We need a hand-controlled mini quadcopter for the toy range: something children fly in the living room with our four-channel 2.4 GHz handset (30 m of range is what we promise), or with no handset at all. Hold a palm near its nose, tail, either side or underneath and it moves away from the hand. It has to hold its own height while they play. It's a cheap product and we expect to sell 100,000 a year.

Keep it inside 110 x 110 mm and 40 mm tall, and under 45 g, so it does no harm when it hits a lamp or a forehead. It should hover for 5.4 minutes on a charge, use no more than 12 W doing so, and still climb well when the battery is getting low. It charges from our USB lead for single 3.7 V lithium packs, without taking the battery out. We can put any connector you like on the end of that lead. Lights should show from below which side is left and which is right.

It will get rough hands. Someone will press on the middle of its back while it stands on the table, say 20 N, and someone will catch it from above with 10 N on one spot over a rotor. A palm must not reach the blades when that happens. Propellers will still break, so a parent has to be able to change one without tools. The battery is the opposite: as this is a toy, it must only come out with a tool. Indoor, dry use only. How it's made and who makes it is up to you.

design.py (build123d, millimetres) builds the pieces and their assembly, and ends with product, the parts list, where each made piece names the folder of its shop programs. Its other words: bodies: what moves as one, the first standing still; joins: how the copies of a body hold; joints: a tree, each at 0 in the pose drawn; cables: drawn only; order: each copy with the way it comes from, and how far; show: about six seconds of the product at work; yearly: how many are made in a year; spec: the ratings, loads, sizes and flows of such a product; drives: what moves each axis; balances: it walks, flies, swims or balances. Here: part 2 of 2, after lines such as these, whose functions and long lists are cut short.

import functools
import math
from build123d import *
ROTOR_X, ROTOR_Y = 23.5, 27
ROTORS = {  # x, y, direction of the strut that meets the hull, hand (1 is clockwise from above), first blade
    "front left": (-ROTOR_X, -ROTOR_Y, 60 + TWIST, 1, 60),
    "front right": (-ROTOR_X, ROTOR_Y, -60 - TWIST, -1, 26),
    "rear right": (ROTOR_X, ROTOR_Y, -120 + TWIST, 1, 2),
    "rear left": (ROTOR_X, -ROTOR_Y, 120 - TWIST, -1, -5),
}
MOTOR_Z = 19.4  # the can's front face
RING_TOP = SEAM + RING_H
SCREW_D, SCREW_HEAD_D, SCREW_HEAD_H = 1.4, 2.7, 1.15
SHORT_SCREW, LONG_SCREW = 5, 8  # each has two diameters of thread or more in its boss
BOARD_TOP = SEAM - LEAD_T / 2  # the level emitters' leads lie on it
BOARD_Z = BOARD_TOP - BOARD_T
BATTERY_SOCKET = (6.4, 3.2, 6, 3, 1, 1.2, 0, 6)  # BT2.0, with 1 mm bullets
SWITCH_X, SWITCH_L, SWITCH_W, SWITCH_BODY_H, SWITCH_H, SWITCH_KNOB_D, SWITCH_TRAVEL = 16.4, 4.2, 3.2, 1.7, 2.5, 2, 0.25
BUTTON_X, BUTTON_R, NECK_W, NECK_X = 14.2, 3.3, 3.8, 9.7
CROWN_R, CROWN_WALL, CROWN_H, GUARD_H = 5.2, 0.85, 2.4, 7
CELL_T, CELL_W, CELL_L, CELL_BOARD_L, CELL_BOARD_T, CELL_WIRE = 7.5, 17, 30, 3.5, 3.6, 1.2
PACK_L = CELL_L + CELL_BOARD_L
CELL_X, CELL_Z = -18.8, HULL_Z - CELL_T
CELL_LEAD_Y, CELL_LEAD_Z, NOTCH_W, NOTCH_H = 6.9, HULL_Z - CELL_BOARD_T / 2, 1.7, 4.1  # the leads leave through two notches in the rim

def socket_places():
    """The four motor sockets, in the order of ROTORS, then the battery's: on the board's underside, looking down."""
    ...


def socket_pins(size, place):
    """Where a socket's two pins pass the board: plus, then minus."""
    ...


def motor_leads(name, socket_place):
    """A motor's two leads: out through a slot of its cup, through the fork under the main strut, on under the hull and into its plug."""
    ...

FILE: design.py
def battery_leads():
    """From the protection board out through the bay's notches, down its rear wall, and in a loop with slack into the plug."""
    leads, mouth, end, r = [], BOARD_Z - BATTERY_SOCKET[2] - BATTERY_SOCKET[7], CELL_X + PACK_L, 3.3 * CELL_WIRE
    for (px, py), colour in zip(socket_pins(BATTERY_SOCKET, socket_places()[-1]), ("red", "black")):
        x, y, low = end + r, math.copysign(CELL_LEAD_Y, py), mouth - 1.2
        leads.append({"d": CELL_WIRE, "finish": f"{colour} plastic", "through": [
            ["frame", [end, y, CELL_LEAD_Z], [1, 0, 0]], ["frame", [x, y, CELL_LEAD_Z - r], BELOW], ["frame", [x, y, low], BELOW],
            ["frame", [(x + px) / 2, (y + py) / 2, low - r], [px - x, py - y, 0]], ["frame", [px, py, low], ABOVE], ["frame", [px, py, mouth], ABOVE]]})
    return leads


def copies(name, count):
    return [f"{name}-{k + 1}" for k in range(count)]


MOTOR = "coreless motor 7 x 16, shaft 1, 3.7 V, 70000 rpm (19000 KV, 0.55 ohm), half of them clockwise (red and blue leads), half anticlockwise (white and black leads)"
BATTERY = "lithium polymer pouch cell 751730, 3.7 V, 300 mAh, 25 C, with protection board and thermistor, leads"  # the pack's own board reads the thermistor, so there are two leads
SWITCH = "tactile switch 4.2 x 3.2 x 2.5, surface mount, 1.6 N, 12 V 50 mA"
EMITTER = "infrared LED 3 mm, flangeless, 940 nm, 1.3 V 20 mA"
RECEIVER = "infrared receiver 38 kHz, 3 mm round, 2.7 to 5.5 V 0.5 mA"
PROPELLERS = ["Grey propeller CW-1", "Grey propeller CCW-1", "Black propeller CW-1", "Black propeller CCW-1"]
EMITTERS = [*copies("Level emitter", 4), "Down emitter-1"]
RECEIVERS = [*copies("Infrared receiver", 4), "Down receiver-1"]
SLEEVES = copies("Emitter sleeve", 5)
SOCKETS = [*copies("Motor socket", 4), "Battery socket-1"]
PLUGS = [*copies("Motor plug", 4), "Battery plug-1"]
ABOVE, BELOW = [0, 0, 1], [0, 0, -1]
LOOKS = [[1, 0, 0], [0, 1, 0], [-1, 0, 0], [0, -1, 0], BELOW]


def spin(*turns):
    return {name: 360 * turn for name, turn in zip(ROTORS, turns)}


product = {
    "name": "Hand-controlled mini quadcopter",
    "yearly": 100000,
    "balances": True,
    "pieces": {
        "Frame": {"folder": "frame", "material": "PP", "finish": "black plastic"},
        "Canopy": {"folder": "canopy", "material": "ABS", "finish": "#c4c8d0 paint"},
        "Belly cover": {"folder": "belly_cover", "material": "ABS", "finish": "black plastic"},
        "Guard": {"folder": "guard", "material": "PP", "finish": "black plastic"},
        "Grey propeller CW": {"folder": "propeller_cw", "material": "PA6", "finish": "#a9adb3 plastic"},
        "Grey propeller CCW": {"folder": "propeller_ccw", "material": "PA6", "finish": "#a9adb3 plastic"},
        "Black propeller CW": {"folder": "propeller_cw", "material": "PA6", "finish": "black plastic"},
        "Black propeller CCW": {"folder": "propeller_ccw", "material": "PA6", "finish": "black plastic"},
        "Flight board": {"folder": "flight_board", "material": "FR4", "finish": "green plastic"},
        "Emitter sleeve": {"folder": "sleeve", "material": "silicone", "finish": "black rubber"},
        "Aerial": {"folder": "aerial", "material": "copper", "finish": "copper"},
        "Barometer pad": {"folder": "barometer_pad", "material": "foam", "finish": "dark grey foam"},
        "Battery pad": {"folder": "battery_pad", "material": "foam", "finish": "dark grey foam"},
        "Lamp lens": {"folder": "lamp_lens", "material": "SAN", "finish": "clear"},
        "Motor can": {"bought": MOTOR, "material": "steel, nickel plated", "finish": "nickel", "grams": 2.5},
        "Motor shaft": {"bought": MOTOR, "material": "stainless steel", "finish": "steel", "grams": 0.15},
        "Level emitter": {"bought": EMITTER, "material": "epoxy", "finish": "#30384a plastic", "grams": 0.08},
        "Down emitter": {"bought": EMITTER + ", leads cropped shorter", "material": "epoxy", "finish": "#30384a plastic", "grams": 0.08},
        "Infrared receiver": {"bought": RECEIVER + ", formed leads", "material": "epoxy", "finish": "black plastic", "grams": 0.1},
        "Down receiver": {"bought": RECEIVER, "material": "epoxy", "finish": "black plastic", "grams": 0.1},
        "Barometer": {"bought": "pressure sensor BMP280, 2.5 x 2 x 0.95, 1.8 to 3.6 V", "material": "steel lid on laminate", "finish": "steel", "grams": 0.01},
        "Motor socket": {"bought": "header JST PH, B2B-PH-K-S, 2 pins, 2.0 mm, 2 A", "material": "nylon, tinned brass", "finish": "white plastic", "grams": 0.12},
        "Motor plug": {"bought": "plug JST PH, PHR-2, 2 contacts, 2.0 mm, 2 A", "material": "nylon, tinned bronze", "finish": "white plastic", "grams": 0.08},
        "Battery socket": {"bought": "battery connector BT2.0, male, two 1 mm bullets, 9 A", "material": "nylon, gilt brass", "finish": "white plastic", "grams": 0.25},
        "Battery plug": {"bought": "battery connector BT2.0, female, solder cups, 9 A", "material": "nylon, gilt brass", "finish": "white plastic", "grams": 0.25},
        "Power switch body": {"bought": SWITCH, "material": "nylon, tinned brass", "finish": "steel", "grams": 0.05},
        "Power switch knob": {"bought": SWITCH, "material": "pom", "finish": "black plastic", "grams": 0.01},
        "Battery": {"bought": BATTERY, "material": "foil pouch, lithium polymer", "finish": "silver foil", "grams": 8.4},
        "Short screw": {"bought": f"TAPPING {SCREW_D}x{SHORT_SCREW}"},
        "Long screw": {"bought": f"TAPPING {SCREW_D}x{LONG_SCREW}"},
    },
    "bodies": {
        "frame": ["Frame-1"],
        **{f"{name} rotor": [f"Motor shaft-{k + 1}", PROPELLERS[k]] for k, name in enumerate(ROTORS)},
        "switch knob": ["Power switch knob-1"],
    },
    "joins": [
        *[[can, "Frame-1", "snap"] for can in copies("Motor can", 4)],  # the claws hold it down, and the crush ribs keep it from turning
        *[[prop, shaft, "press"] for prop, shaft in zip(PROPELLERS, copies("Motor shaft", 4))],
        *[[guard, "Frame-1", "snap"] for guard in copies("Guard", 4)],
        *[[part, "Flight board-1", "solder"] for part in [*EMITTERS, *RECEIVERS, *SOCKETS, "Power switch body-1", "Aerial-1", "Barometer-1"]],
        *[[sleeve, part, "press"] for parts in (EMITTERS, RECEIVERS) for sleeve, part in zip(SLEEVES, parts)],
        *[[plug, socket, "press"] for plug, socket in zip(PLUGS, SOCKETS)],  # held by their sprung contacts, as sold
        ["Barometer pad-1", "Barometer-1", "glue"],  # round the lid's edge, clear of its vent
        *[[pad, "Belly cover-1", "glue"] for pad in copies("Battery pad", 3)],
    ],
    "joints": [
        *[{"name": name, "type": "hinge", "on": "frame", "moves": f"{name} rotor", "at": [x, y, MOTOR_Z], "axis": [0, 0, -hand]} for name, (x, y, _, hand, _) in ROTORS.items()],
        {"name": "switch", "type": "slide", "on": "frame", "moves": "switch knob", "at": [SWITCH_X, 0, BOARD_TOP + SWITCH_H], "axis": BELOW, "range": [0, SWITCH_TRAVEL]},
    ],
    # 0.55 ohm and 0.5 mN m/A, 70000 rpm free. Each motor also sees 0.48 ohm: its transistor, its shunt, and four times the 0.1 of cell and leads.
    # Full throttle gives 40000 rpm, 1.55 A and 63 g in all on a cell at 3.7 V, and 58 g at 3.5 V: 1.7 and 1.6 times the weight as drawn.
    # A hover, with a twentieth lost on struts and spokes, takes 31500 rpm and 0.95 A. Rated is 1.4 A; the peak is the controller's limit of 2 A.
    "drives": [{"joint": name, "by": [f"Motor can-{k + 1}", f"Motor shaft-{k + 1}"], "rated": 0.0007, "peak": 0.001, "speed": 70000 * 6} for k, name in enumerate(ROTORS)],
    # Rails: VBAT, 3.7 V from the cell through J5, 2.9 A in a hover, 6.2 A at full throttle, 8 A at most with all four motors at their limit
    #   (cell 7.5 A and 15 A in bursts, connector 9 A, leads 24 AWG);
    #   3.0 V from regulator U5, 60 mA, for controller U1, gyro U2, barometer U3, radio U4, emitters, receivers and lamps.
    # Motors 1 to 4: low-side transistors Q1 to Q4 (5 A) with freewheel diodes, sockets J1 to J4 (2 A), one pair of leads each. Each stage has a 33 milliohm
    #   shunt on an analogue input of its own: the controller holds the motor to 2 A, and stops all four if one stays there for 0.2 s (0.5 K in the can).
    # Sensors: emitters D5 to D9 are lit in turn; receivers U6 to U10 look the same five ways and share one open-collector line. There are no brakes or encoders.
    # Stop and off: the canopy's button presses SW1, which wakes U5; the controller then holds U5 on. At the next press it drops all four gates and lets go.
    #   The whole 3.0 V rail is then dead, pull-downs keep the gates off, and the cell gives 4 uA.
    "cables": [
        *[lead for name, place in zip(ROTORS, socket_places()) for lead in motor_leads(name, place)],
        *battery_leads(),
    ],
    "order": [
        {"put": ["Frame-1"]},
        # each motor's leads slide down the slit of its cup, with their plug hanging outside
        *[{"put": [f"Motor can-{k}", f"Motor shaft-{k}"], "from": ABOVE, "travel": 30} for k in range(1, 5)],
        {"put": copies("Lamp lens", 2), "from": ABOVE, "travel": 20},
        *[{"group": f"eye {k}", "steps": [{"put": [sleeve]}, {"put": [part], "from": [-v for v in way], "travel": 10}]} for k, (sleeve, part, way) in enumerate(zip(SLEEVES, RECEIVERS, LOOKS))],
        {"group": "board", "steps": [
            {"put": ["Flight board-1"]},
            {"put": ["Barometer-1"], "from": ABOVE, "travel": 10},
            {"put": ["Power switch body-1", "Power switch knob-1"], "from": ABOVE, "travel": 10},
            {"put": SOCKETS, "from": BELOW, "travel": 10},
            {"put": ["Aerial-1"], "from": ABOVE, "travel": 10},
            # the receivers' leads and the sleeves' backs locate each set; its emitter is pushed in to the back wall, and then all are soldered
            *[{"put": [f"@eye {k}"], "from": BELOW, "travel": 12} for k in range(5)],
            *[{"put": [part], "from": way, "travel": 12} for part, way in zip(EMITTERS, LOOKS)],
            {"put": ["Barometer pad-1"], "from": ABOVE, "travel": 10},
        ]},
        {"put": ["@board"], "from": ABOVE, "travel": 25},
        {"put": ["Canopy-1"], "from": ABOVE, "travel": 25},
        {"put": copies("Short screw", 2), "from": BELOW, "travel": 25},
        {"put": copies("Motor plug", 4), "from": BELOW, "travel": 20},
        {"put": PROPELLERS, "from": ABOVE, "travel": 20},
        {"put": copies("Guard", 4), "from": ABOVE, "travel": 20},
        {"group": "bay", "steps": [
            {"put": ["Belly cover-1"]},
            {"put": copies("Battery pad", 3), "from": ABOVE, "travel": 15},
            {"put": ["Battery-1"], "from": ABOVE, "travel": 15},
        ]},
        {"put": ["@bay"], "from": BELOW, "travel": 20},
        {"put": copies("Long screw", 2), "from": BELOW, "travel": 20},
        {"put": ["Battery plug-1"], "from": BELOW, "travel": 15},
    ],
    "show": [
        {"move": {"switch": SWITCH_TRAVEL}, "seconds": 0.2},
        {"move": {"switch": 0}, "light": True, "seconds": 0.3},
        {"move": spin(1, 1, 1, 1), "seconds": 1},  # spool up
        {"move": spin(4, 4, 4, 4), "seconds": 1.5, "steady": True},  # hover
        {"move": spin(6.7, 6.7, 5.3, 5.3), "seconds": 1, "steady": True},  # a hand at the nose: the front pair speeds up and it backs away
        {"move": spin(8, 8, 8, 8), "seconds": 1, "steady": True},  # a hand at the tail: the rear pair speeds up
        {"move": spin(9, 9, 9, 9), "seconds": 1},  # land
    ],
    "spec": {"size": [85, 90, 35], "grams": 34, "volts": 3.7, "watts": 12, "run_hours": 0.09,
             "loads": [{"on": "Canopy-1", "newtons": 20, "way": BELOW, "at": [BUTTON_X - 2 * BUTTON_R, 0, 31.8]},  # a firm finger on the canopy, while it stands
                       {"on": "Guard-1", "newtons": 10, "way": BELOW, "at": [-ROTOR_X, CROWN_WALL / 2 - CROWN_R - ROTOR_Y, RING_TOP + GUARD_H]}]},  # a catching hand
}
